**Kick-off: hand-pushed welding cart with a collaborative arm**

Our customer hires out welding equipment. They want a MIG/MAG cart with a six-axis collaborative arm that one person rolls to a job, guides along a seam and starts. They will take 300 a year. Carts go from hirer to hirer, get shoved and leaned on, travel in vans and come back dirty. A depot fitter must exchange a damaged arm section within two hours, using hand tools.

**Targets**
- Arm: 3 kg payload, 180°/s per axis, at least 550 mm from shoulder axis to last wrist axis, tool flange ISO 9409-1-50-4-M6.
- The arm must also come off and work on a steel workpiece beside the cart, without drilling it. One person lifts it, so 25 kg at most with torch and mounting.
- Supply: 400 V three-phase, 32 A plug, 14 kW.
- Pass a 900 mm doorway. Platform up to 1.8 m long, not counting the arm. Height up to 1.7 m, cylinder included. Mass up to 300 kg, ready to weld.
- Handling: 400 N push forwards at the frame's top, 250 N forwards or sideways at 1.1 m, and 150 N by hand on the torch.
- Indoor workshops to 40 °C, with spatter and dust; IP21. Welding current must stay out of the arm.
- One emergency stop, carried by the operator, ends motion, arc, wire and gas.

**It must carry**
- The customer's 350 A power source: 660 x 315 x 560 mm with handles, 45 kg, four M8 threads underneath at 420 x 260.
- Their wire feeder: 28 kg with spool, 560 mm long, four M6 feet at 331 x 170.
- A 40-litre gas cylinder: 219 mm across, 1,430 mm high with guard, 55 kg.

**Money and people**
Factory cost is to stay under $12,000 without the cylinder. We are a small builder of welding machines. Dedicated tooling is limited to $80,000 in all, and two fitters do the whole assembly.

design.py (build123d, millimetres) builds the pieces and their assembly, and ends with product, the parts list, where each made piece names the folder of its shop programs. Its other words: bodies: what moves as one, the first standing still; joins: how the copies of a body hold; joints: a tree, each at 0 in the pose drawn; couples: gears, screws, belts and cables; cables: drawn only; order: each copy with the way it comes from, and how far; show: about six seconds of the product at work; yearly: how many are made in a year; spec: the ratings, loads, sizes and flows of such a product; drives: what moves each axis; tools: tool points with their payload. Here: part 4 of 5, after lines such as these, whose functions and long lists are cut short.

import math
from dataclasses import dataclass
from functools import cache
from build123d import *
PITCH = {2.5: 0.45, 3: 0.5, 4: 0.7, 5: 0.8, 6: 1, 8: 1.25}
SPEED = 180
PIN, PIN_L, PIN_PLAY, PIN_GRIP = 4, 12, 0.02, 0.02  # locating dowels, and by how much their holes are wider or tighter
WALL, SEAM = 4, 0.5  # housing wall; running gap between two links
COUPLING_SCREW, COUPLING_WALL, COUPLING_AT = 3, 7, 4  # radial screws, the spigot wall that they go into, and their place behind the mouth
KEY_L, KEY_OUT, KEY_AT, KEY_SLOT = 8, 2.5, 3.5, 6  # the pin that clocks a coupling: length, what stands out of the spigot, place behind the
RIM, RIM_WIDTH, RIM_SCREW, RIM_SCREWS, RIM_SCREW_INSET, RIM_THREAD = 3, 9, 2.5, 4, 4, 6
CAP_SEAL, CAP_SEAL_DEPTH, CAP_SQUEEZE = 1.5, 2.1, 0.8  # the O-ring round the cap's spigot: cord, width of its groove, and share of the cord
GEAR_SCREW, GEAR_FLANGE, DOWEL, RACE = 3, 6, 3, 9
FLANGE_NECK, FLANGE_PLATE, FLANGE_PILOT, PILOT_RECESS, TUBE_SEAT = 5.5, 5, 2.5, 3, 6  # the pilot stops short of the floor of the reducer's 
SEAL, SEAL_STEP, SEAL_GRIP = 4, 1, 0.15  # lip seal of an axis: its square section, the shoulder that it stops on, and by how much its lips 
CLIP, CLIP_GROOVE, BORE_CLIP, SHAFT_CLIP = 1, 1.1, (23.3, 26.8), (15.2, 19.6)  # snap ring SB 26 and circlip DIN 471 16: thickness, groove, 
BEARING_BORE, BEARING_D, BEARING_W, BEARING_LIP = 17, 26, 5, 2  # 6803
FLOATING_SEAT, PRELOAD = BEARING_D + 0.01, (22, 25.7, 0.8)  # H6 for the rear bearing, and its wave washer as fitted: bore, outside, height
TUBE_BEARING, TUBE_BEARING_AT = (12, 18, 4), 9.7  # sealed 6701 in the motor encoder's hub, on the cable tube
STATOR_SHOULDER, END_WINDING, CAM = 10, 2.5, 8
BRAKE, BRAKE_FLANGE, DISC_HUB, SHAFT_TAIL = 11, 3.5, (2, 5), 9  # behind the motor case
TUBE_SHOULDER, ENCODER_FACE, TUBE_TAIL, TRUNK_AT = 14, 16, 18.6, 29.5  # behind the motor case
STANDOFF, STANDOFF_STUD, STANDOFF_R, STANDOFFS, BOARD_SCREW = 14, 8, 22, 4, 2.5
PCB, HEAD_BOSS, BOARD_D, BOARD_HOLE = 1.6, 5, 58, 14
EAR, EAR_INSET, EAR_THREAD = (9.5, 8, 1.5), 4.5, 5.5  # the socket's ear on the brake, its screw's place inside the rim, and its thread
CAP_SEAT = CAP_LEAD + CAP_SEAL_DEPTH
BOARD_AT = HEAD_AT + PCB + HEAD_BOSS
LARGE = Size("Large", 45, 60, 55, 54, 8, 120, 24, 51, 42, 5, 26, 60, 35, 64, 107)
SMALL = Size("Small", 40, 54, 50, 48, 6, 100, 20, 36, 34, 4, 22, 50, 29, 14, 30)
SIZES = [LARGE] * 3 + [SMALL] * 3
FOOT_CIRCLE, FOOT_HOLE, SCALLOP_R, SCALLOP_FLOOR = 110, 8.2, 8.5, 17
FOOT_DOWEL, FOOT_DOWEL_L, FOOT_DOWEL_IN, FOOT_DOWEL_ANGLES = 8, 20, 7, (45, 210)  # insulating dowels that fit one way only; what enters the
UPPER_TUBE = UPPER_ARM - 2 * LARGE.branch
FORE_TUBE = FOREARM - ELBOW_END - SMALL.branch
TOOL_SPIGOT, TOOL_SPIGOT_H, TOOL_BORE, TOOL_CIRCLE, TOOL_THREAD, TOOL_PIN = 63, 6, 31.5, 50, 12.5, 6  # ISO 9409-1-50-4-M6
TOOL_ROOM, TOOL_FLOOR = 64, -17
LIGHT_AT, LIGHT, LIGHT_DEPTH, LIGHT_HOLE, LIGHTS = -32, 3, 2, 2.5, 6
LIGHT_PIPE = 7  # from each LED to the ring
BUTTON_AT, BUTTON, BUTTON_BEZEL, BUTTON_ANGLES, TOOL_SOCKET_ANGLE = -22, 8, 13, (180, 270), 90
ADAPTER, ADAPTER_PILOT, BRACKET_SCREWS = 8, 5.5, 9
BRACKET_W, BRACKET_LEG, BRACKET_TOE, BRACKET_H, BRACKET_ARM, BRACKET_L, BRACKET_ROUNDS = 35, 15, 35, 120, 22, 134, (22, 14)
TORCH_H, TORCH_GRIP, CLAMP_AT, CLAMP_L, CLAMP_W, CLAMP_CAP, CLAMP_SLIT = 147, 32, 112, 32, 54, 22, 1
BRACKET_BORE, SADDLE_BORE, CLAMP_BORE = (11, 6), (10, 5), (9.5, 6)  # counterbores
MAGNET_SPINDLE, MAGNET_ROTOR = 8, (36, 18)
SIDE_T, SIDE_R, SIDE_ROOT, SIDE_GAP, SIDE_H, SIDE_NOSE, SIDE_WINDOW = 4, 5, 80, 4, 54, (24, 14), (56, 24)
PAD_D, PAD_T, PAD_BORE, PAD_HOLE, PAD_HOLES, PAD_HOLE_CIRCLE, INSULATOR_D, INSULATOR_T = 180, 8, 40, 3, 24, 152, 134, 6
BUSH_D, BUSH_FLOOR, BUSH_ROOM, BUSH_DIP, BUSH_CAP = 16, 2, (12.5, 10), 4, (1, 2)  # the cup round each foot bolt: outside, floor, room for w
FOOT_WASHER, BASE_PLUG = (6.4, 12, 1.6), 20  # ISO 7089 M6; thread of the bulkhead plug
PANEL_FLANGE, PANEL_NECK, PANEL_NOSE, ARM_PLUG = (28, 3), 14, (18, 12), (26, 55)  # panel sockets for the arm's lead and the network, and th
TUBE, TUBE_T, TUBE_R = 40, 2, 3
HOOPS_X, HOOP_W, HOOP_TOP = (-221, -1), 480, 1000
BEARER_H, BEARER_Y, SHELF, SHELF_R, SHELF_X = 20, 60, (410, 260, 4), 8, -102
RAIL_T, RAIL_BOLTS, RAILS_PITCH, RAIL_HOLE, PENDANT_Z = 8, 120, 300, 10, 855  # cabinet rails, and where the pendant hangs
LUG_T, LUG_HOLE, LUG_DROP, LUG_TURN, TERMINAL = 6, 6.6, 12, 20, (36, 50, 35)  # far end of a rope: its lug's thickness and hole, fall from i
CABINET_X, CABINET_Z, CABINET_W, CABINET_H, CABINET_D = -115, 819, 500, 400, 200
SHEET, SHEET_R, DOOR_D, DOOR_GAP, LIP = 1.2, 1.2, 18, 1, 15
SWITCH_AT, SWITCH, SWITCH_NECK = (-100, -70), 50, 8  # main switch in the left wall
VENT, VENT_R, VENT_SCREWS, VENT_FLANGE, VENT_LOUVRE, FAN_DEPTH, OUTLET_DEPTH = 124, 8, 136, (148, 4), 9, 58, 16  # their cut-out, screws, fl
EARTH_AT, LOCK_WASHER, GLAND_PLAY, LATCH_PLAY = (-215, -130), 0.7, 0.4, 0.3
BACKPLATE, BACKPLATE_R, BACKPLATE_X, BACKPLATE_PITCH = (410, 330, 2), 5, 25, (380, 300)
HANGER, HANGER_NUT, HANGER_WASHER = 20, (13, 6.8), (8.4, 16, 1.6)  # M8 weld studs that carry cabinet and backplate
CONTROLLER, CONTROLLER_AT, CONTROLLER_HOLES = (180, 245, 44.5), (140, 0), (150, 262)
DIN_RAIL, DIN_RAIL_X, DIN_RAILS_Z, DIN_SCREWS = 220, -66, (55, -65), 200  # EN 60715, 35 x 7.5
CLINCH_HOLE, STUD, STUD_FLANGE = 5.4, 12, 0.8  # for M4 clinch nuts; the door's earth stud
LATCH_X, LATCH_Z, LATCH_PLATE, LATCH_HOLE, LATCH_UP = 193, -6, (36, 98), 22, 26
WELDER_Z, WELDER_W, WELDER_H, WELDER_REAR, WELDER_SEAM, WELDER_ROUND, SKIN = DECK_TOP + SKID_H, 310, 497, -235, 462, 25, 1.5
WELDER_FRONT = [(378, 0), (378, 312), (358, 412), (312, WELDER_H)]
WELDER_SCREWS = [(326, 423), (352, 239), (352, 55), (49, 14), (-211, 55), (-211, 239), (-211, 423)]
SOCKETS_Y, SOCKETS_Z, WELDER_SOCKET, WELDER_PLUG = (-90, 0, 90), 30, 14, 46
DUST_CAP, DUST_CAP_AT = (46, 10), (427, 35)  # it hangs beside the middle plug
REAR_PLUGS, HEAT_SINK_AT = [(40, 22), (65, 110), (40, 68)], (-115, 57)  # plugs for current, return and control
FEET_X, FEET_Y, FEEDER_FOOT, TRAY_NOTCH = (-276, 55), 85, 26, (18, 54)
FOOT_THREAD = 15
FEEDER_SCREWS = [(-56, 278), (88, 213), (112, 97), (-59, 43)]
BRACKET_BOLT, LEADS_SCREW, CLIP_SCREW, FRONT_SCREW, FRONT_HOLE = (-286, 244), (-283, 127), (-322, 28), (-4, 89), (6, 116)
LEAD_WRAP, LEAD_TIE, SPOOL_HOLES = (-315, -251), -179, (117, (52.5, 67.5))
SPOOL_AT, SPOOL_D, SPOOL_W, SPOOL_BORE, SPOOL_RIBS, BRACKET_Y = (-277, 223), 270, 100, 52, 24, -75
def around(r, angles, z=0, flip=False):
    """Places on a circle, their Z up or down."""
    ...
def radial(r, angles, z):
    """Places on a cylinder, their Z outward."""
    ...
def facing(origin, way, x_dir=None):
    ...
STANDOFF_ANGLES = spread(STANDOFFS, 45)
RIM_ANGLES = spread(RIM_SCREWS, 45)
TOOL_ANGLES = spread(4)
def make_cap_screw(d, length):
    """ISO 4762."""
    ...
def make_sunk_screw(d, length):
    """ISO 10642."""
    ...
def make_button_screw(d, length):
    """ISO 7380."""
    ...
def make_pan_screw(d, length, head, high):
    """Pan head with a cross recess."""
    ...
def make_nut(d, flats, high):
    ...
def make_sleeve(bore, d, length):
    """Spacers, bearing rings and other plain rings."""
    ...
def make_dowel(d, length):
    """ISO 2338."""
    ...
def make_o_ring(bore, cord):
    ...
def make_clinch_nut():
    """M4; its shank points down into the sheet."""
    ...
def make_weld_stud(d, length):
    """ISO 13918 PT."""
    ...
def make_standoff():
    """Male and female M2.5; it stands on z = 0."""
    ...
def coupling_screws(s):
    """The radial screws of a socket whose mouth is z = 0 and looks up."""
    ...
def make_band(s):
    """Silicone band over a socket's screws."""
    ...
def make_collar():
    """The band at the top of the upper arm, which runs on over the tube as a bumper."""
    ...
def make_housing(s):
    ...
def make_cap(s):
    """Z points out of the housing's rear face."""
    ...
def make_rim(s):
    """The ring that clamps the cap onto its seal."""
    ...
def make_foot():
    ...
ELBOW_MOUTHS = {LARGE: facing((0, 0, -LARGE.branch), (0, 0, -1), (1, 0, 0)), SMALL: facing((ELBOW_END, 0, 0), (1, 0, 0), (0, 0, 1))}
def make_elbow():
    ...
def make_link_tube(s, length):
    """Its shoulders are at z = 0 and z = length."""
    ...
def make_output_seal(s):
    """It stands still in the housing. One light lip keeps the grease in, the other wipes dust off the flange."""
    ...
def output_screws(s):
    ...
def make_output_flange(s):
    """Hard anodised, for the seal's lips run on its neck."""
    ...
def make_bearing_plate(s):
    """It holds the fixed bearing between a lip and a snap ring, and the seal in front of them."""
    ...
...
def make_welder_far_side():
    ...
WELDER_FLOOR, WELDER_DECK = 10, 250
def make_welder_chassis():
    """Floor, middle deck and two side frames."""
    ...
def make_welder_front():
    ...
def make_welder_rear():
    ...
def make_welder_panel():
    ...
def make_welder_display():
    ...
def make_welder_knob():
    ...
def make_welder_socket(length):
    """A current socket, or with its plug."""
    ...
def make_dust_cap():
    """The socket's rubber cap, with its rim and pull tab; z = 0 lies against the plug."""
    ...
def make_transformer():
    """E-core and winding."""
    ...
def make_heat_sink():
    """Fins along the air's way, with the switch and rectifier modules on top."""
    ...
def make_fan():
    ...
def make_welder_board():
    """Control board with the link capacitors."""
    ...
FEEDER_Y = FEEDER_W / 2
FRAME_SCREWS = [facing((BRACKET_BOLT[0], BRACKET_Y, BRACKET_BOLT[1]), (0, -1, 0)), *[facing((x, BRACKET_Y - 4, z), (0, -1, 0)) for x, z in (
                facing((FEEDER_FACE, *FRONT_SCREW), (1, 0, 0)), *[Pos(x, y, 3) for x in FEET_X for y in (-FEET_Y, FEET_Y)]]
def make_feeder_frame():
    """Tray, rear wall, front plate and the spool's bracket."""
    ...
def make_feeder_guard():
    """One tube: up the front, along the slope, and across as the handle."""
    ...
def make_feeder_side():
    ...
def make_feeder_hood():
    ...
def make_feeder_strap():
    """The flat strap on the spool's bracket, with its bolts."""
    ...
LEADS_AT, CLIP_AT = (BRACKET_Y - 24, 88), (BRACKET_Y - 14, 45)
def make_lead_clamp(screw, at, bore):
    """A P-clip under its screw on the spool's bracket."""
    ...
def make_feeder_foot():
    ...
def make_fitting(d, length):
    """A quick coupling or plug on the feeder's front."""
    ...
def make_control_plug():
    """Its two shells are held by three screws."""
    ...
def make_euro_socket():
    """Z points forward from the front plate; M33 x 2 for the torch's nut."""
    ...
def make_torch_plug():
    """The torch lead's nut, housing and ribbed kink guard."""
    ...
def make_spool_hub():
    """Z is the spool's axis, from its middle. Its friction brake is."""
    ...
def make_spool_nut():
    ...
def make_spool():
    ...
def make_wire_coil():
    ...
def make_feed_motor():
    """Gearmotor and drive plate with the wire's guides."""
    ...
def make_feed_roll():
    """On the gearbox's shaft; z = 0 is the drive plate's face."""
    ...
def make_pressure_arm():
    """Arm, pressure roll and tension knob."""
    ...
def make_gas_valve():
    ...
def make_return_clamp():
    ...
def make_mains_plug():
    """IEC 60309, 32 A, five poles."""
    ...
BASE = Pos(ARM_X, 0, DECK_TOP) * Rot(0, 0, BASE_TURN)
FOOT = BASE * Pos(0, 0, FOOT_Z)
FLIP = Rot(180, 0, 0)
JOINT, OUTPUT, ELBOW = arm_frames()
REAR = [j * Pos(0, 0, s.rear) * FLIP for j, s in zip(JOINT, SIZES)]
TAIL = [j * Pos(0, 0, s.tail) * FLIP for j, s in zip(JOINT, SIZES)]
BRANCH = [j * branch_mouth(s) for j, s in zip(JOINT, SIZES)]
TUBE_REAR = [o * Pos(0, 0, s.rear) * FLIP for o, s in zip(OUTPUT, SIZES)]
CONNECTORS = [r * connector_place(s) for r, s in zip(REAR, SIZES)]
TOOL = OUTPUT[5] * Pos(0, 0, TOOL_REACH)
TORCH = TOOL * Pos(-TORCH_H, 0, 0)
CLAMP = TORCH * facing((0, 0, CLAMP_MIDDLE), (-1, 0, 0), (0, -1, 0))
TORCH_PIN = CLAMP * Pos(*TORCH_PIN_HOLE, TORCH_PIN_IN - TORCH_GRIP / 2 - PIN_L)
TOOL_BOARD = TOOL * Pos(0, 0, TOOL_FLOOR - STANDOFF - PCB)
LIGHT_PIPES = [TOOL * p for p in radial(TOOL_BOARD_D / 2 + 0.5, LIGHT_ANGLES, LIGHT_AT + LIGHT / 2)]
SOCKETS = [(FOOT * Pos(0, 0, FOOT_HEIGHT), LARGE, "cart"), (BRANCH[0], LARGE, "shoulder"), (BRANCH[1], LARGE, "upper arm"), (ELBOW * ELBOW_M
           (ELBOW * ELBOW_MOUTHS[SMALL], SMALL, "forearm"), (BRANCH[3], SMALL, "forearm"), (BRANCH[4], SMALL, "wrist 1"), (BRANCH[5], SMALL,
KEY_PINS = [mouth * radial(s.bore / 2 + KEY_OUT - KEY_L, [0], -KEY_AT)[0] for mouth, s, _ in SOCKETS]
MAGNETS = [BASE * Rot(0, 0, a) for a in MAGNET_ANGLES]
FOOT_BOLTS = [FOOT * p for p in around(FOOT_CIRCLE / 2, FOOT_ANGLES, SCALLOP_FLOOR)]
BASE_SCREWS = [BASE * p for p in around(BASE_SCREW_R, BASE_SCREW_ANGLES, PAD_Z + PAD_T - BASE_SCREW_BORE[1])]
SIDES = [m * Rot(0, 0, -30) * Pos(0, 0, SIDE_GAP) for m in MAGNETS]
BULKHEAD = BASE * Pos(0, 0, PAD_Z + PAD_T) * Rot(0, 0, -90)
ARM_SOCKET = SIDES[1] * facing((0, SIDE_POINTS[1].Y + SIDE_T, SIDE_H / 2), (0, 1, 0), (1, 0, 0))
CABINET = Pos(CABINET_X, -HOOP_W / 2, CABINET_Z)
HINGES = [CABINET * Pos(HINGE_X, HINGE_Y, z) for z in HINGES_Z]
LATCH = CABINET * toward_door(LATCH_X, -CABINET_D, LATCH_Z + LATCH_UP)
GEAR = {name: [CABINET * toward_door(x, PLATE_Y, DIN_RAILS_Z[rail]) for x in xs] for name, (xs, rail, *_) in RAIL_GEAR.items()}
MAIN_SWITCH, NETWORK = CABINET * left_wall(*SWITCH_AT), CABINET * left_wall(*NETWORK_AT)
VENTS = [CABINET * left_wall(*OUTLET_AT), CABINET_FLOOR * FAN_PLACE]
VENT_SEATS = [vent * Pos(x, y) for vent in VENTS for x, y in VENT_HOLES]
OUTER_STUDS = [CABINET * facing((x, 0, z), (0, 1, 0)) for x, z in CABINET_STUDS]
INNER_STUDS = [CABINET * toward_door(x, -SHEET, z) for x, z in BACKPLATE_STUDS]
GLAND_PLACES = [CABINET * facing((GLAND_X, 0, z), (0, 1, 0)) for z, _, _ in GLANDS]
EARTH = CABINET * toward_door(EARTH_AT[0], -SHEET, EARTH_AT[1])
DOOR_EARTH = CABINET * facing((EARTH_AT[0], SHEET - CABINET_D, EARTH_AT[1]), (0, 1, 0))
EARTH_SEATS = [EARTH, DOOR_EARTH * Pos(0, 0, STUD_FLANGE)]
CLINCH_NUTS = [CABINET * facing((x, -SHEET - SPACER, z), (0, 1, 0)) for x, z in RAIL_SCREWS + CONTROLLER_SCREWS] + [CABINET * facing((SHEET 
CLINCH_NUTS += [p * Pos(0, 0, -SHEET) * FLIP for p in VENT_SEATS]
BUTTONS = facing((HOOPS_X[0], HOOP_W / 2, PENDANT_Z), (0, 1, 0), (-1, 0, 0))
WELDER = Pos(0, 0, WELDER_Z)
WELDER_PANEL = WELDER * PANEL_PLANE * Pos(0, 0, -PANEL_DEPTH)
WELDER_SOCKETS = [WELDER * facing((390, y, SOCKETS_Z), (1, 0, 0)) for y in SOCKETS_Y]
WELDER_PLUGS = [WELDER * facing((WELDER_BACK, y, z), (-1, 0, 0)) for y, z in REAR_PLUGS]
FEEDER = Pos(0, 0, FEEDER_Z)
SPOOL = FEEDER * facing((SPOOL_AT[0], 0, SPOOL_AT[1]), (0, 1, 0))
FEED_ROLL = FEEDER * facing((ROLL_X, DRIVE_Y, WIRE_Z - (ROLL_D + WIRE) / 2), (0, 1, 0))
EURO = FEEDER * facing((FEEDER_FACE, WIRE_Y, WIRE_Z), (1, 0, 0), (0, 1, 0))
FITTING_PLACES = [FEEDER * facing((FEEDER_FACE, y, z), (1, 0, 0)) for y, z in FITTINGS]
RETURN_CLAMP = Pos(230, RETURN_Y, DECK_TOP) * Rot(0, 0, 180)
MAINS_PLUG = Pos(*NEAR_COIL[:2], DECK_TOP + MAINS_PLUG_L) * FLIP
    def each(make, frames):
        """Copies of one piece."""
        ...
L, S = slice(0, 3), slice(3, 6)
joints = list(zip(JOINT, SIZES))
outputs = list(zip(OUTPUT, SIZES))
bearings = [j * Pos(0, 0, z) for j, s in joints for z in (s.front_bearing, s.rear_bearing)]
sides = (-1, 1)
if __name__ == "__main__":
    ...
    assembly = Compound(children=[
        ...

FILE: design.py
        *each(make_weld_stud(8, HANGER), OUTER_STUDS + INNER_STUDS),  # Cabinet stud
        *each(make_sleeve(*HANGER_WASHER), [p * Pos(0, 0, RAIL_T) for p in OUTER_STUDS]),  # Cabinet washer
        *each(make_nut(8, *HANGER_NUT), [p * Pos(0, 0, z) for studs, z in ((OUTER_STUDS, RAIL_T + HANGER_WASHER[2]), (INNER_STUDS, STUD_FLANGE), (INNER_STUDS, SPACER + BACKPLATE[2])) for p in studs]),  # Cabinet nut
        CABINET * toward_door(CONTROLLER_AT[0], PLATE_Y, CONTROLLER_AT[1]) * make_controller(),  # Controller-1
        *each(make_din_rail, [CABINET * toward_door(DIN_RAIL_X, PLATE_Y, z) for z in DIN_RAILS_Z]),  # DIN rail
        *each(make_button_screw(4, 6), [CABINET * toward_door(x, PLATE_Y - t, z) for places, t in ((RAIL_SCREWS, 1), (CONTROLLER_SCREWS, 1.5)) for x, z in places]),  # Backplate screw
        *each(make_rail_gear("Welder breaker"), GEAR["Welder breaker"]),  # Welder breaker
        *each(make_rail_gear("Welder contactor"), GEAR["Welder contactor"]),  # Welder contactor
        *each(make_rail_gear("Control breaker"), GEAR["Control breaker"]),  # Control breaker
        *each(make_rail_gear("Safety relay"), GEAR["Safety relay"]),  # Safety relay
        *each(make_rail_gear("Logic breaker"), GEAR["Logic breaker"]),  # Logic breaker
        *each(make_rail_gear("Brake chopper"), GEAR["Brake chopper"]),  # Brake chopper
        *each(make_rail_gear("Terminals"), GEAR["Terminals"]),  # Terminals
        *each(make_rail_gear("Arm terminals"), GEAR["Arm terminals"]),  # Arm terminals
        *each(make_rail_gear("Contactor"), GEAR["Contactor"]),  # Contactor
        *each(make_rail_gear("Arm breaker"), GEAR["Arm breaker"]),  # Arm breaker
        MAIN_SWITCH * make_main_switch(),  # Main switch-1
        MAIN_SWITCH * make_switch_handle(),  # Switch handle-1
        VENTS[0] * make_filter(OUTLET_DEPTH),  # Outlet filter-1
        VENTS[1] * make_filter(FAN_DEPTH, fan=True),  # Filter fan-1
        *each(make_button_screw(4, 8), [p * Pos(0, 0, VENT_FLANGE[1]) for p in VENT_SEATS]),  # Filter screw
        NETWORK * make_panel_socket((12, 8)),  # Network socket-1
        NETWORK * Pos(0, 0, PANEL_FLANGE[1]) * make_screw_plug(ARM_PLUG[0], PANEL_NOSE[1] + 3),  # Network cap-1
        *each(make_nut(LATCH_HOLE, 27, 5), [NETWORK * Pos(0, 0, -SHEET) * FLIP, ARM_SOCKET * Pos(0, 0, -SIDE_T) * FLIP]),  # Socket nut
        *each(make_gland(25, 14), GLAND_PLACES[:2]),  # Large gland
        *each(make_gland(16, 8), GLAND_PLACES[2:]),  # Small gland
        *each(make_nut(25, 29, 5), [p * Pos(0, 0, -SHEET) * FLIP for p in GLAND_PLACES[:2]]),  # Large gland nut
        *each(make_nut(16, 20, 5), [p * Pos(0, 0, -SHEET) * FLIP for p in GLAND_PLACES[2:]]),  # Small gland nut
        EARTH * Pos(0, 0, -SHEET) * FLIP * make_button_screw(6, 16),  # Earth stud-1
        DOOR_EARTH * make_weld_stud(6, STUD),  # Door stud-1
        *each(make_sleeve(6.4, 11, LOCK_WASHER), EARTH_SEATS),  # Earth washer
        *each(make_nut(6, 10, 5.2), [p * Pos(0, 0, LOCK_WASHER) for p in EARTH_SEATS]),  # Earth nut
        *each(make_hinge_leaf(1), HINGES),  # Hinge leaf
        *each(make_hinge_leaf(-1), HINGES),  # Door leaf
        *each(make_button_screw(4, 6), [CABINET * facing((-CABINET_W / 2 - 2.5, y, z), (-1, 0, 0)) for y, z in BODY_PILOTS + DOOR_PILOTS]),  # Hinge screw
        *each(make_clinch_nut, CLINCH_NUTS),  # Clinch nut
        LATCH * make_latch_plate(),  # Latch plate-1
        LATCH * make_latch_handle(),  # Latch handle-1
        LATCH * make_keys(),  # Keys-1
        LATCH * Pos(0, 0, -SHEET) * FLIP * make_nut(LATCH_HOLE, 27, 5),  # Latch nut-1
        LATCH * make_latch_cam(),  # Latch cam-1
        LATCH * Pos(0, 0, CAM_Z - 3) * FLIP * make_button_screw(5, 8),  # Cam screw-1
        BUTTONS * make_button_box(),  # Button box-1
        BUTTONS * make_sleeve(5.5, *PENDANT_MAGNET),  # Pendant magnet-1
        BUTTONS * Pos(0, 35, BUTTON_BOX[2]) * make_stop_button(),  # Stop button-1
        MAINS_PLUG * make_mains_plug(),  # Mains plug-1
        RETURN_CLAMP * make_return_clamp(),  # Return clamp-1

        WELDER * make_welder_chassis(),  # Welder chassis-1
        WELDER * make_welder_cover(),  # Welder cover-1
        WELDER * make_welder_near_side(),  # Welder near side-1
        WELDER * make_welder_far_side(),  # Welder far side-1
        WELDER * make_welder_front(),  # Welder front-1
        WELDER * make_welder_rear(),  # Welder rear-1
        *each(make_pan_screw(5, 8, 12, 4), [WELDER * facing((x, side * WELDER_Y, z), (0, side, 0)) for side in sides for x, z in WELDER_SCREWS]),  # Welder case screw
        WELDER_PANEL * make_welder_panel(),  # Welder panel-1
        WELDER_PANEL * make_welder_display(),  # Welder display-1
        WELDER_PANEL * Pos(45, 25) * make_welder_knob(),  # Welder knob-1
        *each(make_welder_socket(WELDER_SOCKET), WELDER_SOCKETS[::2]),  # Welder socket
        *each(make_welder_socket(WELDER_PLUG), [*WELDER_PLUGS, WELDER_SOCKETS[1]]),  # Welder plug
        WELDER * toward_door(DUST_CAP_AT[0], -18, DUST_CAP_AT[1]) * make_dust_cap(),  # Welder dust cap-1
        WELDER * Pos(60, -70, 2) * make_transformer(),  # Transformer-1
        WELDER * Pos(60, 70, 2) * make_transformer(),  # Choke-1
        *each(make_heat_sink, [WELDER * Pos(HEAT_SINK_AT[0], side * HEAT_SINK_AT[1], 2) for side in sides]),  # Heat sink
        WELDER * facing((WELDER_FRONT[0][0], 0, 130), (-1, 0, 0)) * make_fan(),  # Welder fan-1
        WELDER * Pos(40, 0, WELDER_DECK) * make_welder_board(),  # Welder board-1
        *each(make_cap_screw(8, 12), [Pos(x, y, WELDER_Z - TUBE_T) * FLIP for x, y in WELDER_BOLTS]),  # Welder bolt

        FEEDER * make_feeder_frame(),  # Feeder frame-1
        FEEDER * make_feeder_guard(),  # Feeder guard-1
        FEEDER * make_feeder_hood(),  # Feeder hood-1
        *each(make_feeder_side, [FEEDER * Pos(0, y) for y in (-FEEDER_Y, FEEDER_Y - SKIN)]),  # Feeder side
        *each(make_pan_screw(5, 8, 11, 4), [*[FEEDER * facing((x, side * FEEDER_Y, z), (0, side, 0)) for side in sides for x, z in FEEDER_SCREWS]]),  # Feeder case screw
        FEEDER * make_feeder_strap(),  # Feeder strap-1
        FEEDER * make_lead_clamp(LEADS_SCREW, LEADS_AT, 38),  # Lead clamp-1
        FEEDER * make_lead_clamp(CLIP_SCREW, CLIP_AT, 17),  # Lead clip-1
        FEEDER * facing((LEAD_WRAP[0], *LEADS_AT), (1, 0, 0)) * make_sleeve(36, 38, LEAD_WRAP[1] - LEAD_WRAP[0]),  # Lead wrap-1
        *each(make_pan_screw(6, 3, 12, 5), [FEEDER * p for p in FRAME_SCREWS]),  # Feeder frame screw
        *each(make_feeder_foot, [FEEDER * Pos(x, y) for x, y in FEEDER_FEET]),  # Feeder foot
        FITTING_PLACES[0] * make_fitting(16, 42),  # Water outlet-1
        FITTING_PLACES[1] * make_fitting(16, 48),  # Water return-1
        FITTING_PLACES[2] * make_fitting(26, 48),  # Control socket-1
        FITTING_PLACES[2] * Pos(0, 0, 48) * make_control_plug(),  # Control plug-1
        EURO * make_euro_socket(),  # Euro socket-1
        FEEDER * make_feed_motor(),  # Feed motor-1
        FEED_ROLL * make_feed_roll(),  # Feed roll-1
        FEEDER * make_pressure_arm(),  # Pressure arm-1
        FEEDER * Pos(-20, -75, 3) * make_gas_valve(),  # Gas valve-1
        SPOOL * make_spool_hub(),  # Spool hub-1
        SPOOL * make_spool(),  # Spool-1
        SPOOL * Pos(0, 0, 6 - SPOOL_W / 2) * make_wire_coil(),  # Wire coil-1
        SPOOL * Pos(0, 0, SPOOL_W / 2) * make_spool_nut(),  # Spool nut-1
        *each(make_cap_screw(6, 16), [Pos(x, y, HOOP_TOP + BEARER_H) * FLIP for x, y in FEEDER_FEET]),  # Feeder screw
        EURO * Pos(0, 0, 40) * make_torch_plug(),  # Torch plug-1

        *each(make_magnet, MAGNETS),  # Magnet
        *each(make_magnet_cap, MAGNETS),  # Magnet cap
        *each(make_magnet_plate, MAGNETS),  # Magnet plate
        *each(make_magnet_spindle, MAGNETS),  # Magnet spindle
        *each(make_magnet_handle, MAGNETS),  # Magnet handle
        *each(make_base_side, SIDES[::2]),  # Base side
        SIDES[1] * make_base_side(socket=True),  # Socket side-1
        ARM_SOCKET * make_panel_socket((10, 10)),  # Arm socket-1
        ARM_SOCKET * Pos(0, 0, PANEL_FLANGE[1]) * make_screw_plug(*ARM_PLUG),  # Arm plug-1
        *each(make_button_screw(6, 12), [m * p * Pos(0, 0, SIDE_T) for m in MAGNETS for p in MAGNET_HOLES]),  # Magnet screw
        BASE * Pos(0, 0, PAD_Z) * make_pad(),  # Pad-1
        *each(make_cap_screw(8, 70), BASE_SCREWS),  # Base screw
        BASE * Pos(0, 0, PAD_Z + PAD_T) * make_insulator(),  # Insulator-1
        BULKHEAD * make_base_plug(),  # Base plug-1
        FOOT * make_foot(),  # Foot-1
        *each(make_dowel(FOOT_DOWEL, FOOT_DOWEL_L), [FOOT * p for p in around(FOOT_CIRCLE / 2, FOOT_DOWEL_ANGLES, FOOT_DOWEL_IN - FOOT_DOWEL_L)]),  # Foot dowel
        *each(make_bush, FOOT_BOLTS),  # Insulating bush
        *each(make_sleeve(*FOOT_WASHER), [p * Pos(0, 0, BUSH_FLOOR) for p in FOOT_BOLTS]),  # Foot washer
        *each(make_cap_screw(6, 35), [p * Pos(0, 0, BUSH_FLOOR + FOOT_WASHER[2]) for p in FOOT_BOLTS]),  # Foot bolt
        *each(make_bush_cap, [p * Pos(0, 0, BUSH_TOP) for p in FOOT_BOLTS]),  # Bush cap

        *each(make_housing(LARGE), JOINT[L]),  # Large housing
        *each(make_housing(SMALL), JOINT[S]),  # Small housing
        *each(make_motor_case(LARGE), JOINT[L]),  # Large motor case
        *each(make_motor_case(SMALL), JOINT[S]),  # Small motor case
        *each(make_stator(LARGE), JOINT[L]),  # Large stator
        *each(make_stator(SMALL), JOINT[S]),  # Small stator
        *each(make_rotor(LARGE), JOINT[L]),  # Large rotor
        *each(make_rotor(SMALL), JOINT[S]),  # Small rotor
        *each(make_motor_shaft(LARGE), JOINT[L]),  # Large motor shaft
        *each(make_motor_shaft(SMALL), JOINT[S]),  # Small motor shaft
        *each(make_bearing_ring(outer=False), bearings),  # Bearing inner ring
        *each(make_bearing_ring(outer=True), bearings),  # Bearing outer ring
        *each(make_sleeve(*PRELOAD), [j * Pos(0, 0, s.rear_bearing - PRELOAD[2]) for j, s in joints]),  # Preload washer
        *each(make_clip(*BORE_CLIP), [j * Pos(0, 0, s.front_bearing + BEARING_W) for j, s in joints]),  # Bearing snap ring
        *each(make_shaft_seal, [j * Pos(0, 0, s.shaft_seal) for j, s in joints]),  # Shaft seal

        *each(make_clip(*SHAFT_CLIP), [j * Pos(0, 0, s.cam + CAM) for j, s in joints]),  # Shaft circlip
        *each(make_sleeve(TUBE_BEARING[0], 14, TUBE_BEARING[2]), [r * Pos(0, 0, TUBE_BEARING_AT) for r in REAR]),  # Tube bearing inner ring
        *each(make_sleeve(14.2, *TUBE_BEARING[1:]), [r * Pos(0, 0, TUBE_BEARING_AT) for r in REAR]),  # Tube bearing outer ring
        *each(make_bearing_plate(LARGE), JOINT[L]),  # Large bearing plate
        *each(make_bearing_plate(SMALL), JOINT[S]),  # Small bearing plate
        *each(make_circular_spline(LARGE), JOINT[L]),  # Large circular spline
        *each(make_circular_spline(SMALL), JOINT[S]),  # Small circular spline
        *each(make_flexspline(LARGE), OUTPUT[L]),  # Large flexspline
        *each(make_flexspline(SMALL), OUTPUT[S]),  # Small flexspline
        *each(make_wave_generator(LARGE), JOINT[L]),  # Large wave generator
        *each(make_wave_generator(SMALL), JOINT[S]),  # Small wave generator
        *each(make_dowel(DOWEL, 20), [j * Pos(-s.gear_circle / 2, 0, s.gear + GEAR_FLANGE - 20) for j, s in joints]),  # Reducer dowel
        *each(make_cap_screw(GEAR_SCREW, 20), [j * p for j, s in joints for p in around(s.gear_circle / 2, s.angles, s.gear + GEAR_FLANGE)]),  # Reducer screw
        *each(make_output_flange(LARGE), OUTPUT[L]),  # Large output flange
        *each(make_output_flange(SMALL), OUTPUT[S]),  # Small output flange
        *each(make_output_seal(LARGE), [j * Pos(0, 0, LARGE.front - SEAM - SEAL) for j in JOINT[L]]),  # Large output seal
        *each(make_output_seal(SMALL), [j * Pos(0, 0, SMALL.front - SEAM - SEAL) for j in JOINT[S]]),  # Small output seal
        *each(make_cable_tube(LARGE), [o * Pos(0, 0, LARGE.rear - TUBE_TAIL) for o in OUTPUT[L]]),  # Large cable tube
        *each(make_cable_tube(SMALL), [o * Pos(0, 0, SMALL.rear - TUBE_TAIL) for o in OUTPUT[S]]),  # Small cable tube
        *each(make_grommet, [o * Pos(0, 0, s.output + FLANGE_PLATE) for o, s in outputs]),  # Cable grommet
        *each(make_dowel(DOWEL, 10), [o * Pos(s.output_circle / 2, 0, s.output - 5) for o, s in outputs]),  # Output dowel
        *each(make_cap_screw(LARGE.output_screw, 12), [o * p for o in OUTPUT[L] for p in output_screws(LARGE)]),  # Large output screw
        *each(make_cap_screw(SMALL.output_screw, 10), [o * p for o in OUTPUT[S] for p in output_screws(SMALL)]),  # Small output screw
        *each(make_brake(LARGE), REAR[L]),  # Large brake
        *each(make_brake(SMALL), REAR[S]),  # Small brake
        *each(make_brake_disc, REAR[L]),  # Large brake disc
        *each(make_brake_disc, REAR[S]),  # Small brake disc
        *each(make_standoff, [*[r * p for r in REAR for p in around(STANDOFF_R, STANDOFF_ANGLES, BRAKE_FLANGE)], *[TOOL * p for p in around(STANDOFF_R, TOOL_STANDOFFS, TOOL_FLOOR, True)]]),  # Standoff
        *each(make_motor_encoder_ring, REAR),  # Motor encoder ring
        *each(make_output_encoder_ring, TUBE_REAR),  # Output encoder ring
        *each(make_encoder_head, REAR),  # Encoder head
        *each(make_harness_guide, REAR),  # Harness guide
        *each(make_drive_board, [r * Pos(0, 0, BOARD_AT) for r in REAR]),  # Drive board
        *each(make_cap_screw(BOARD_SCREW, 14), [r * p for r in REAR for p in around(STANDOFF_R, STANDOFF_ANGLES, BOARD_AT + PCB)]),  # Board screw
        *each(make_harness_socket, CONNECTORS),  # Harness socket
        *each(make_harness_plug, CONNECTORS),  # Harness plug
        *each(make_cap_screw(BOARD_SCREW, 6), [r * ear_seat(s) * Pos(0, 0, EAR[2]) for r, s in zip(REAR, SIZES)]),  # Socket screw
        *each(make_o_ring(LARGE.cap_spigot, CAP_SEAL), [t * Pos(0, 0, CAP_SEAL_DEPTH / 2 - CAP_SEAT) for t in TAIL[L]]),  # Large cap seal
        *each(make_o_ring(SMALL.cap_spigot, CAP_SEAL), [t * Pos(0, 0, CAP_SEAL_DEPTH / 2 - CAP_SEAT) for t in TAIL[S]]),  # Small cap seal
        *each(make_cap(LARGE), TAIL[L]),  # Large cap
        *each(make_cap(SMALL), TAIL[S]),  # Small cap
        *each(make_rim(LARGE), TAIL[L]),  # Large rim
        *each(make_rim(SMALL), TAIL[S]),  # Small rim
        *each(make_sunk_screw(RIM_SCREW, 8), [t * p for t, s in zip(TAIL, SIZES) for p in around(s.r - RIM_SCREW_INSET, RIM_ANGLES, RIM)]),  # Rim screw
        BRANCH[1] * make_link_tube(LARGE, UPPER_TUBE),  # Upper arm tube-1
        ELBOW * make_elbow(),  # Elbow-1
        ELBOW * ELBOW_MOUTHS[SMALL] * make_link_tube(SMALL, FORE_TUBE),  # Forearm tube-1
        *each(make_sunk_screw(COUPLING_SCREW, 8), [mouth * p for mouth, s, _ in SOCKETS for p in coupling_screws(s)]),  # Coupling screw
        *each(make_dowel(PIN, KEY_L), KEY_PINS),  # Coupling pin
        *each(make_band(LARGE), [mouth for mouth, _, _ in SOCKETS[:4]]),  # Large band
        SOCKETS[4][0] * make_collar(),  # Collar-1
        *each(make_band(SMALL), [mouth for mouth, _, _ in SOCKETS[5:9]]),  # Small band
        SOCKETS[9][0] * make_band(SMALL),  # Tool band-1

        TOOL * make_tool_end(),  # Tool end-1
        TOOL * Pos(0, 0, LIGHT_AT) * make_light_ring(),  # Light ring-1
        *each(make_dowel(LIGHT_HOLE - 0.05, LIGHT_PIPE), LIGHT_PIPES),  # Light pipe
        TOOL_BOARD * make_tool_board(),  # Tool board-1
        *each(make_cap_screw(BOARD_SCREW, 6), [TOOL_BOARD * p for p in around(STANDOFF_R, TOOL_STANDOFFS, 0, True)]),  # Tool board screw
        *each(make_button, [TOOL * p for p in radial(SMALL.r, BUTTON_ANGLES, BUTTON_AT)]),  # Teach button
        *each(make_tool_socket, [TOOL * p for p in radial(SMALL.r, [TOOL_SOCKET_ANGLE], BUTTON_AT)]),  # Tool socket
        TOOL * Pos(*TOOL_PIN_AT, -TOOL_SPIGOT_H) * make_dowel(TOOL_PIN, 12),  # Tool dowel-1
        TOOL * make_adapter(),  # Torch adapter-1
        *each(make_sunk_screw(6, 16), [TOOL * p for p in around(TOOL_CIRCLE / 2, TOOL_ANGLES, ADAPTER)]),  # Adapter screw
        TOOL * make_torch_bracket(),  # Torch bracket-1
        *each(make_dowel(PIN, PIN_L), [*[TOOL * p * Pos(0, 0, -wall - PIN_L / 2) for places, wall in ((BRACKET_PINS, BRACKET_LEG), (SADDLE_PINS, BRACKET_ARM)) for p in places], TORCH_PIN]),  # Mount dowel
        *each(make_cap_screw(6, 20), [TOOL * p * Pos(0, 0, -BRACKET_BORE[1]) for p in BRACKET_BOLTS]),  # Bracket screw
        CLAMP * make_clamp_saddle(),  # Clamp saddle-1
        CLAMP * Rot(0, 180, 0) * make_clamp_cap(),  # Clamp cap-1
        *each(make_cap_screw(5, 25), [*[TOOL * p * Pos(0, 0, -SADDLE_BORE[1]) for p in SADDLE_BOLTS], *[CLAMP * Pos(x, y, CLAMP_CAP - CLAMP_BORE[1]) for x, y in CLAMP_HOLES]]),  # Clamp screw
        TORCH * make_torch_body(),  # Torch-1
        TORCH * NOZZLE_AT * make_diffuser(),  # Diffuser-1
        TORCH * NOZZLE_AT * make_nozzle(),  # Nozzle-1
    ])


# ================================================================ product
HOUSING_BODY = ["shoulder", "upper arm", "upper arm", "forearm", "wrist 1", "wrist 2"]
OUTPUT_BODY = ["cart", "shoulder", "forearm", "wrist 1", "wrist 2", "tool"]
LINKS = ["cart", "shoulder", "upper arm", "forearm", "wrist 1", "wrist 2", "tool"]
AXES = [f"J{i + 1}" for i in range(6)]
UP, DOWN, NEAR, FAR, AHEAD, BEHIND = [0, 0, 1], [0, 0, -1], [0, -1, 0], [0, 1, 0], [1, 0, 0], [-1, 0, 0]


def spot(frame, *point):
    return [round(v, 3) for v in (frame * Pos(*point)).position] if point else [round(v, 3) for v in frame.position]


def way(frame, direction=UP):
    plane = Plane(frame)
    return [round(v, 6) for v in plane.from_local_coords(tuple(direction)) - plane.origin]


def some(piece, count, first=1):
    return [f"{piece}-{first + k}" for k in range(count)]


def own(i, *pieces):
    """Joint i's copies of pieces that come in two sizes."""
    return [f"{SIZES[i].name} {piece}-{i % 3 + 1}" for piece in pieces]


def shared(i, *pieces):
    return [f"{piece}-{i + 1}" for piece in pieces]


def batch(piece, counts, i):
    return some(piece, counts[i], sum(counts[:i]) + 1)


RINGS = [s.screws for s in SIZES]
FOURS, TWOS = [4] * 6, [2] * 6
COUPLINGS = [batch("Coupling screw", [s.screws for _, s, _ in SOCKETS], k) for k in range(len(SOCKETS))]
BANDS = some("Large band", 4) + ["Collar-1"] + some("Small band", 4) + ["Tool band-1"]
PINS = some("Coupling pin", len(SOCKETS))
SPIGOTS = ["Large output flange-1", "Large output flange-2", "Upper arm tube-1", "Large output flange-3", "Upper arm tube-1", "Forearm tube-1", "Forearm tube-1", *some("Small output flange", 3)]
GEAR_COPIES = {copy: rail for name, (xs, rail, *_) in RAIL_GEAR.items() for copy in some(name, len(xs))}
BASE_SIDES = some("Base side", 2) + ["Socket side-1"]


def made(name, material, finish):
    return {name: {"folder": name.lower().replace(" ", "_"), "material": material, "finish": finish}}


def standard(**names):
    return {name.replace("_", " "): {"bought": size} for name, size in names.items()}


def unit(bought, parts):
    """The parts of one bought unit: finish, grams, and threads if any."""
    return {name: {"bought": bought, "finish": finish, "grams": grams, **({"threads": threads} if threads else {})} for name, (finish, grams, *threads) in parts.items()}


def thread(d, pitch, frame, length, male=False):
    """From the frame's origin, against its Z."""
    return {"male": male, "d": d, "pitch": pitch, "from": spot(frame), "to": spot(frame, 0, 0, -length)}


STEEL, ALUMINIUM, CAST = "mild steel S235", "aluminium 6061-T6", "aluminium A356"
BLACK, WHITE, CREAM, GREY, BLUE, LIGHT_BLUE, DARK = "#1c1d20 paint", "#f1f1ef paint", "#e4e3da paint", "#dcdedb paint", "#1259c0 paint", "#1b7ad0 paint", "#3a3b3f plastic"
PIECES = {}
for name in ("Deck", "Post", "Cross tube", "Tie", "Rear stiffener", "Front stiffener", "Shelf bearer", "Welder rail", "Shelf", "Cabinet rail", "Lead hook"):
    PIECES |= made(name, STEEL, BLACK)
for name in ("Rack plate", "Rack post", "Rack side rail", "Rack front rail", "Cylinder saddle", "Eye", "Rope lug"):
    PIECES |= made(name, STEEL, CREAM)
for name in ("Tool end", "Torch adapter", "Torch bracket", "Clamp saddle", "Clamp cap"):
    PIECES |= made(name, ALUMINIUM, "aluminium")
for name in ("Foot", "Upper arm tube", "Forearm tube"):
    PIECES |= made(name, ALUMINIUM, WHITE)
PIECES |= made("Cabinet", "steel DC01", GREY) | made("Cabinet end", "steel DC01", GREY) | made("Gutter", STEEL, GREY) | made("Door", "steel DC01", GREY) | made("Backplate", "galvanised steel DX51D", "zinc steel")
PIECES |= made("Base side", "aluminium 5052-H32", "aluminium") | made("Pad", "aluminium 5052-H32", "aluminium") | made("Insulator", "phenolic laminate", WHITE) | made("Elbow", CAST, WHITE)
PIECES |= made("Collar", "silicone", "#7c7c86 plastic") | made("Light ring", "silicone", "clear") | made("Drive board", "FR4", "green plastic") | made("Tool board", "FR4", "green plastic")
PIECES |= made("Cabinet floor", "steel DC01", GREY) | made("Socket side", "aluminium 5052-H32", "aluminium") | made("Insulating bush", "phenolic laminate", "#3a2c22 plastic") | made("Harness guide", "acetal (POM)", "white plastic")
for s, gear, watts, brake, grams in ((LARGE, 20, 280, 0.7, (370, 170, 105, 305, 100, 160)), (SMALL, 14, 100, 0.2, (290, 105, 46, 145, 36, 105))):  # the brakes slip before a hand on the torch overloads the reducers
    n = s.name
    PIECES |= made(f"{n} housing", CAST, WHITE) | made(f"{n} motor shaft", "steel C45", "steel") | made(f"{n} cable tube", "stainless steel 304", "stainless steel")
    PIECES |= made(f"{n} cap", "ABS", "#f1f1ef plastic") | made(f"{n} rim", "ABS", "#f26a1b plastic") | made(f"{n} band", "silicone", "#f1f1ef plastic")
    for name in ("motor case", "bearing plate", "output flange"):
        PIECES |= made(f"{n} {name}", ALUMINIUM, "aluminium")
    PIECES |= unit(f"strain wave reducer, size {gear}, {s.ratio}:1, with crossed roller bearing", {
        f"{n} circular spline": ("steel", grams[0]), f"{n} wave generator": ("steel", grams[2]),
        f"{n} flexspline": ("steel", grams[1], *[thread(s.output_screw, PITCH[s.output_screw], p, s.output_thread) for p in around(s.output_circle / 2, s.angles, s.output)])})
    PIECES |= unit(f"frameless brushless motor {s.stator} mm, 48 V {watts} W, {SPEED * s.ratio // 6} rpm", {f"{n} stator": ("copper", grams[3]), f"{n} rotor": ("blackened steel", grams[4])})
    PIECES |= unit(f"spring-applied brake 48 V 4 W, {brake} N m", {f"{n} brake": ("blackened steel", grams[5], thread(BOARD_SCREW, PITCH[BOARD_SCREW], ear_seat(s), EAR_THREAD)), f"{n} brake disc": ("steel", 14)})
    PIECES |= unit(f"low-friction shaft seal {s.seal_land} x {s.seal_seat} x {SEAL}, NBR, with dust lip and no spring", {f"{n} output seal": ("black rubber", 5)})
    PIECES |= {f"{n} cap seal": {"bought": f"ORING {s.cap_spigot}x{CAP_SEAL}"}}
PIECES["Tool band"] = PIECES["Small band"] | {"finish": "#c3c6cb plastic"}
# The motor bearings are 6803-2RS C3: sealed on both sides, and with the clearance that two tight rings need.
# The arm's cap screws are class 12.9, and all screws in tapped holes but the earth's and the base's two in the deck go in with medium thread locker, which no join lists
PIECES |= standard(Deck_bolt="ISO4017 M8x12", Cabinet_nut="ISO4032 M8", Cabinet_washer="ISO7089 M8", Backplate_screw="ISO7380 M4x6", Earth_stud="ISO7380 M6x16", Earth_nut="ISO4032 M6", Hinge_screw="ISO7380 M4x6", Clinch_nut="CLINCH M4",
                   Cam_screw="ISO7380 M5x8", Welder_bolt="ISO4762 M8x12", Feeder_screw="ISO4762 M6x16", Magnet_screw="ISO7380 M6x12", Foot_bolt="ISO4762 M6x35", Bearing_inner_ring="BEARING 6803", Bearing_outer_ring="BEARING 6803",
                   Reducer_dowel="ISO2338 3x20", Reducer_screw="ISO4762 M3x20", Output_dowel="ISO2338 3x10", Large_output_screw="ISO4762 M5x12", Small_output_screw="ISO4762 M4x10", Board_screw="ISO4762 M2.5x14", Rim_screw="ISO10642 M2.5x8",
                   Coupling_screw="ISO10642 M3x8", Tool_board_screw="ISO4762 M2.5x6", Tool_dowel="ISO2338 6x12", Adapter_screw="ISO10642 M6x16", Bracket_screw="ISO4762 M6x20", Clamp_screw="ISO4762 M5x25",
                   Coupling_pin=f"ISO2338 {PIN}x{KEY_L}", Mount_dowel=f"ISO2338 {PIN}x{PIN_L}", Rope_lock_nut="ISO4035 M6", Rope_wing_nut="DIN315 M6",
                   Foot_washer="ISO7089 M6", Filter_screw="ISO7380 M4x8", Socket_screw="ISO4762 M2.5x6", Base_screw="ISO4762 M8x70")
HERE = Location()
NECK_THREAD, NOSE_THREAD = thread(LATCH_HOLE, 1.5, HERE, PANEL_NECK, True), thread(PANEL_NOSE[0], 1, Pos(0, 0, PANEL_FLANGE[1] + PANEL_NOSE[1]), PANEL_NOSE[1], True)
CAP_THREAD = thread(PANEL_NOSE[0], 1, Pos(0, 0, PANEL_NOSE[1]), PANEL_NOSE[1])
for bought, parts in {
    "hexagon standoff M2.5 x 14, male and female": {"Standoff": ("brass", 0.7, thread(BOARD_SCREW, 0.45, HERE, STANDOFF_STUD, True), thread(BOARD_SCREW, 0.45, Pos(0, 0, STANDOFF), STANDOFF / 2))},
    "wave washer for a 26 mm bearing, 30 N at 0.8 mm": {"Preload washer": ("blackened steel", 0.3)},
    "sealed ball bearing 6701-2RS, 12 x 18 x 4, clearance C4": {"Tube bearing inner ring": ("steel", 1.2), "Tube bearing outer ring": ("steel", 1.9)},
    "shaft seal 20 x 26 x 3, NBR": {"Shaft seal": ("black rubber", 1.2)},
    "snap ring SB 26, for a bore": {"Bearing snap ring": ("blackened steel", 1)},
    "circlip DIN 471, 16 x 1": {"Shaft circlip": ("blackened steel", 0.7)},
    "keyed harness connector with latch, 2 x 30 A and 5 signals": {"Harness socket": ("black plastic", 3), "Harness plug": ("black plastic", 3)},
    "weld stud M8 x 20": {"Cabinet stud": ("copper", 8, thread(8, 1.25, Pos(0, 0, HANGER), HANGER - STUD_FLANGE, True))},
    "swage stud M6 for 3 mm wire rope": {"Rope terminal": ("stainless steel", 14, thread(6, 1, Pos(0, 0, TERMINAL[1] - TERMINAL[2]), TERMINAL[1], True))},
    "self-adhesive EPDM foam strip 12 x 6": {"Door gasket": ("black foam", 18)},
    "light pipe 2.5 x 7, polycarbonate": {"Light pipe": ("clear", 0.04)},
    "weld stud M6 x 12": {"Door stud": ("copper", 3, thread(6, 1, Pos(0, 0, STUD), STUD - STUD_FLANGE, True))},
    "rubber cable grommet for a 9 mm hole": {"Cable grommet": ("black rubber", 0.6)},
    "serrated lock washer DIN 6798 A 6.4": {"Earth washer": ("zinc steel", 0.4)},
    "ribbed tube plug 40 x 40": {"Stiffener plug": ("black plastic", 7)},
    "ribbed tube plug 40 x 20": {"Bearer plug": ("black plastic", 4)},
    "ribbed tube plug 40 x 60": {"Rail plug": ("black plastic", 10)},
    "ribbed tube plug 30 x 30": {"Rack plug": ("#e4e3da plastic", 4)},
    "magnetic encoder ring, 17 bit, on its hub": {"Motor encoder ring": ("blackened steel", 12)},
    "magnetic encoder ring, 19 bit absolute": {"Output encoder ring": ("blackened steel", 4)},
    "dual encoder read head 3.3 V": {"Encoder head": ("green plastic", 8)},
    "push button M8 x 1, IP65": {"Teach button": ("stainless steel", 4, thread(BUTTON, 1, Pos(0, 0, -2.5), 7.5, True))},
    "panel socket M8, 8 poles, with a free male thread for the cordset's nut": {"Tool socket": ("stainless steel", 6, thread(BUTTON, 1, Pos(0, 0, -2.5), 7.5, True))},
    "angled bulkhead plug M20, 48 V 30 A and 5 signals": {"Base plug": ("black plastic", 60, thread(BASE_PLUG, 1.5, Pos(0, 0, INSULATOR_T + 4), INSULATOR_T + 4, True))},
    "panel socket M22, plastic, keyed, 48 V 30 A and 5 signals, IP67": {"Arm socket": ("black plastic", 25, NECK_THREAD, NOSE_THREAD)},
    "cable plug with coupling nut, plastic, keyed, 48 V 30 A and 5 signals, IP67": {"Arm plug": ("black plastic", 40, CAP_THREAD)},
    "RJ45 panel socket M22, IP67": {"Network socket": ("black plastic", 18, NECK_THREAD, NOSE_THREAD)},
    "screw-on dust cap for the RJ45 socket": {"Network cap": ("black plastic", 4, CAP_THREAD)},
    "plastic lock nut M22 x 1.5": {"Socket nut": ("black plastic", 2, thread(LATCH_HOLE, 1.5, Pos(0, 0, 5), 5))},
    "filter fan 24 V 6 W, 55 m3/h, IP54, for a 124 mm cut-out": {"Filter fan": ("#dcdedb plastic", 520)},
    "outlet filter with louvre, IP54, for a 124 mm cut-out": {"Outlet filter": ("#dcdedb plastic", 140)},
    "silicone rubber plug for a 12.5 mm hole": {"Bush cap": ("black rubber", 0.4)},
    "ground dowel 8 x 20, glass-epoxy laminate": {"Foot dowel": ("#c9c98f plastic", 2)},
    "switchable magnet, 180 kg, half a turn from on to off, with detent": {"Magnet": ("zinc steel", 1010, *[thread(6, 1, p, 10) for p in MAGNET_HOLES]), "Magnet cap": ("#f2d21b plastic", 60), "Magnet plate": ("stainless steel", 12),
                                  "Magnet spindle": ("stainless steel", 160, thread(MAGNET_SPINDLE, 1.25, HANDLE_THREAD, 9, True)),
                                  "Magnet handle": ("black plastic", 12, thread(MAGNET_SPINDLE, 1.25, HANDLE_THREAD, 8))},
    "swivel castor 125 mm with brake, 150 kg": {"Castor plate": ("blackened steel", 330), "Castor fork": ("blackened steel", 500), "Castor wheel": ("#2a2a2c plastic", 420)},
    "snap hook 5 x 75": {"Snap hook": ("stainless steel", 22), "Hook gate": ("stainless steel", 5)},
    "gas cylinder 40 l, argon and CO2, with valve and guard": {"Gas cylinder": ("#63625f paint", 54000), "Valve guard": ("#a9a9ac paint", 600), "Cylinder valve": ("#8a8578 paint", 550, thread(OUTLET, 1.814, OUTLET_END, OUTLET_NUT + 2, True))},
    "gas regulator with flow meter, G5/8": {"Regulator": ("brass", 700, thread(OUTLET, 1.814, OUTLET_END, OUTLET_NUT))},
    "main switch, 3 poles, 400 V 32 A": {"Main switch": ("grey plastic", 190, thread(LATCH_HOLE, 1.5, Pos(0, 0, SWITCH_NECK), SWITCH_NECK, True))},
    "padlockable switch handle with gasket, IP65": {"Switch handle": ("red plastic", 40, thread(LATCH_HOLE, 1.5, Pos(0, 0, SWITCH_NECK + 1), SWITCH_NECK + 1))},
    "robot controller, 230 V in, 48 V 42 A out with soft start, Ethernet": {"Controller": ("zinc steel", 2500)},
    "top-hat rail 35 x 7.5, EN 60715": {"DIN rail": ("zinc steel", 75)},
    "circuit breaker, 3 poles, C32, with rail clip": {"Welder breaker": ("white plastic", 330)},
    "circuit breaker, 2 poles, C10, with rail clip": {"Control breaker": ("white plastic", 220)},
    "safety relay 24 V, two channels, four outputs and feedback loop, with rail clip": {"Safety relay": ("yellow plastic", 190)},
    "terminal block, 5 poles, 6 mm2, with rail clip": {"Terminals": ("grey plastic", 120)},
    "terminal block, 7 poles, two of 6 mm2 and five of 1.5 mm2, with rail clip": {"Arm terminals": ("grey plastic", 70)},
    "circuit breaker, 1 pole, 60 V DC, C25, with rail clip": {"Arm breaker": ("white plastic", 115)},
    "circuit breaker, 1 pole, 60 V DC, C2, with rail clip": {"Logic breaker": ("white plastic", 115)},
    "brake chopper 53 V 30 A with resistor and 4700 uF, with rail clip": {"Brake chopper": ("aluminium", 450)},
    "contactor, 3 poles, 400 V 32 A, with mirror contact and rail clip": {"Welder contactor": ("grey plastic", 420)},
    "contactor 48 V DC 40 A, with mirror contact and rail clip": {"Contactor": ("grey plastic", 380)},
    "cable gland M25": {"Large gland": ("black plastic", 18, thread(25, 1.5, HERE, 8, True))},
    "cable gland M16": {"Small gland": ("black plastic", 8, thread(16, 1.5, HERE, 8, True))},
    "lock nut M25 x 1.5": {"Large gland nut": ("black plastic", 2, thread(25, 1.5, Pos(0, 0, 5), 5))},
    "lock nut M16 x 1.5": {"Small gland nut": ("black plastic", 1, thread(16, 1.5, Pos(0, 0, 5), 5))},
    "cabinet hinge 50 x 30": {"Hinge leaf": ("zinc steel", 26), "Door leaf": ("zinc steel", 20)},
    "quarter-turn handle lock with keys": {"Latch plate": ("chrome", 130, thread(LATCH_HOLE, 1.5, HERE, 12, True)), "Latch handle": ("chrome", 90, thread(5, 0.8, Pos(0, 0, CAM_Z - 2.9) * FLIP, 9)), "Keys": ("stainless steel", 14)},
    "lock nut M22 x 1.5": {"Latch nut": ("zinc steel", 9, thread(LATCH_HOLE, 1.5, Pos(0, 0, 5), 5))},
    "ramped lock cam 51 mm": {"Latch cam": ("zinc steel", 36)},
    "hand pendant with emergency stop, brake release and pot magnet": {"Button box": ("grey plastic", 430), "Stop button": ("red plastic", 20), "Pendant magnet": ("steel", 40)},
    "mains plug IEC 60309, 400 V 32 A": {"Mains plug": ("red plastic", 260)},
    "return clamp 400 A": {"Return clamp": ("copper", 420)},
    "inverter MIG/MAG power source, 400 V, 350 A": {
        "Welder chassis": ("blackened steel", 8500, *[thread(8, 1.25, Pos(x, y, WELDER_FLOOR), WELDER_FLOOR) for x, y in WELDER_BOLTS]), "Welder cover": (BLUE, 2300), "Welder near side": (BLUE, 3000), "Welder far side": (BLUE, 3000),
        "Welder front": (DARK, 1600), "Welder rear": (DARK, 1400), "Welder case screw": ("stainless steel", 3), "Welder panel": ("#e6e8f0 plastic", 200), "Welder display": ("#a8283a plastic", 20), "Welder knob": ("#58b4ee plastic", 20),
        "Welder socket": ("black plastic", 120), "Welder plug": ("black plastic", 240), "Welder dust cap": (DARK, 14), "Transformer": ("copper", 7500), "Choke": ("copper", 6000), "Heat sink": ("aluminium", 3500), "Welder fan": ("black plastic", 1300), "Welder board": ("green plastic", 2400)},
    "MIG feeder 24 V with gear motor 80 W, gas valve, spool hub with brake, and leads": {
        "Feeder frame": (LIGHT_BLUE, 4600), "Feeder guard": (LIGHT_BLUE, 900), "Feeder hood": (LIGHT_BLUE, 450), "Feeder side": (LIGHT_BLUE, 550), "Feeder case screw": ("stainless steel", 2), "Feeder strap": ("zinc steel", 110),
        "Lead clamp": ("stainless steel", 40), "Lead clip": ("zinc steel", 10), "Lead wrap": ("black plastic", 8), "Feeder frame screw": ("stainless steel", 3),
        "Feeder foot": ("black plastic", 20, thread(6, 1, Pos(0, 0, -FEEDER_FOOT) * FLIP, FOOT_THREAD)), "Water outlet": ("#3d6fd6 plastic", 35), "Water return": ("#d9452c plastic", 35),
        "Control socket": ("chrome", 60), "Control plug": ("#2c3a44 plastic", 60), "Euro socket": ("brass", 260, thread(33, 2, Pos(0, 0, 54), 14, True)), "Feed motor": ("aluminium", 3000), "Feed roll": ("steel", 110),
        "Pressure arm": ("zinc steel", 220), "Gas valve": ("brass", 180), "Spool hub": ("black plastic", 260, thread(SPOOL_BORE - 0.6, 3, Pos(0, 0, SPOOL_W / 2 + 18), 18, True))},
    "spool retaining nut": {"Spool nut": ("black plastic", 45, thread(SPOOL_BORE - 0.6, 3, Pos(0, 0, 19), 19))},
    "welding wire 1.2 mm, 15 kg on a 270 mm spool": {"Spool": ("black plastic", 650), "Wire coil": ("stainless steel", 15000)},
    "Euro plug of the torch lead": {"Torch plug": (DARK, 420, thread(33, 2, Pos(0, 0, 14), 14))},
    "robot MIG torch 350 A, 45 degree neck": {"Torch": ("#232326 plastic", 520), "Diffuser": ("brass", 70), "Nozzle": ("#a08f80 paint", 75)},
}.items():
    PIECES |= unit(bought, parts)
for name in ("Bearing snap ring", "Shaft circlip"):
    PIECES[name]["flexible"] = True
PIECES["Door gasket"]["material"] = "foam"

WELDER_COPIES = [f"{name}-1" for name in ("Welder chassis", "Welder cover", "Welder near side", "Welder far side", "Welder front", "Welder rear", "Welder panel", "Welder display", "Welder knob", "Welder dust cap", "Transformer", "Choke", "Welder fan", "Welder board")]
WELDER_COPIES += some("Welder case screw", 2 * len(WELDER_SCREWS)) + some("Welder socket", 2) + some("Welder plug", 4) + some("Heat sink", 2)
FEEDER_COPIES = [f"{name}-1" for name in ("Feeder frame", "Feeder guard", "Feeder hood", "Feeder strap", "Lead clamp", "Lead clip", "Lead wrap", "Water outlet", "Water return", "Control socket", "Control plug", "Euro socket", "Feed motor", "Feed roll", "Pressure arm", "Gas valve", "Spool hub")]
FEEDER_COPIES += some("Feeder side", 2) + some("Feeder case screw", 2 * len(FEEDER_SCREWS)) + some("Feeder frame screw", len(FRAME_SCREWS)) + some("Feeder foot", 4)

BODIES = {name: [] for name in LINKS}
BODIES["upper arm"] += ["Upper arm tube-1"]
BODIES["forearm"] += ["Elbow-1", "Forearm tube-1"]
BODIES["tool"] += [f"{name}-1" for name in ("Tool end", "Light ring", "Tool board", "Tool socket", "Tool dowel", "Torch adapter", "Torch bracket", "Clamp saddle", "Clamp cap", "Torch", "Diffuser", "Nozzle")]
BODIES["tool"] += some("Standoff", 2, 25) + some("Tool board screw", 2) + some("Teach button", 2) + some("Light pipe", LIGHTS) + some("Adapter screw", 4) + some("Bracket screw", 2) + some("Clamp screw", 6) + some("Mount dowel", 5)
for (_, _, body), screws, pin, band in zip(SOCKETS, COUPLINGS, PINS, BANDS):
    BODIES[body] += screws + [pin, band]
BODIES |= {"door": ["Door-1", "Door gasket-1", "Latch plate-1", "Latch nut-1", "Door stud-1", "Earth washer-2", "Earth nut-2", *some("Clinch nut", 4, 13), *some("Door leaf", 2), *some("Hinge screw", 4, 5)], "latch": ["Latch handle-1", "Keys-1", "Latch cam-1", "Cam screw-1"],
           "spool": ["Spool hub-1", "Spool-1", "Wire coil-1", "Spool nut-1"], "feed roll": ["Feed roll-1"]}


def hinge(name, on, moves, frame, axis=UP, **more):
    return {"name": name, "type": "hinge", "on": on, "moves": moves, "at": spot(frame), "axis": way(frame, axis), **more}


def put(copies, frame=HERE, direction=UP, travel=40):
    return {"put": [copies] if isinstance(copies, str) else list(copies), "from": way(frame, direction), "travel": travel}


def start(copies):
    return {"put": [copies] if isinstance(copies, str) else list(copies)}


def stretched(copy):
    return {"put": [copy], "in_place": "opened"}


def screwed(copies, frames, travel=20):
    return [put(copy, frame, UP, travel) for copy, frame in zip(copies, frames)]


def pinned(spigot):
    """The steps that press its coupling pins into a flange or tube."""
    return [put(pin, frame, UP, 20) for pin, frame, host in zip(PINS, KEY_PINS, SPIGOTS) if host == spigot]


# Each axis has the bare arm's whole range; on the cart, the controller's keep-out zones stop it short of deck, power source and leads
JOINTS, COUPLES, DRIVES, JOINS, MODULES = [], [], [], [], []
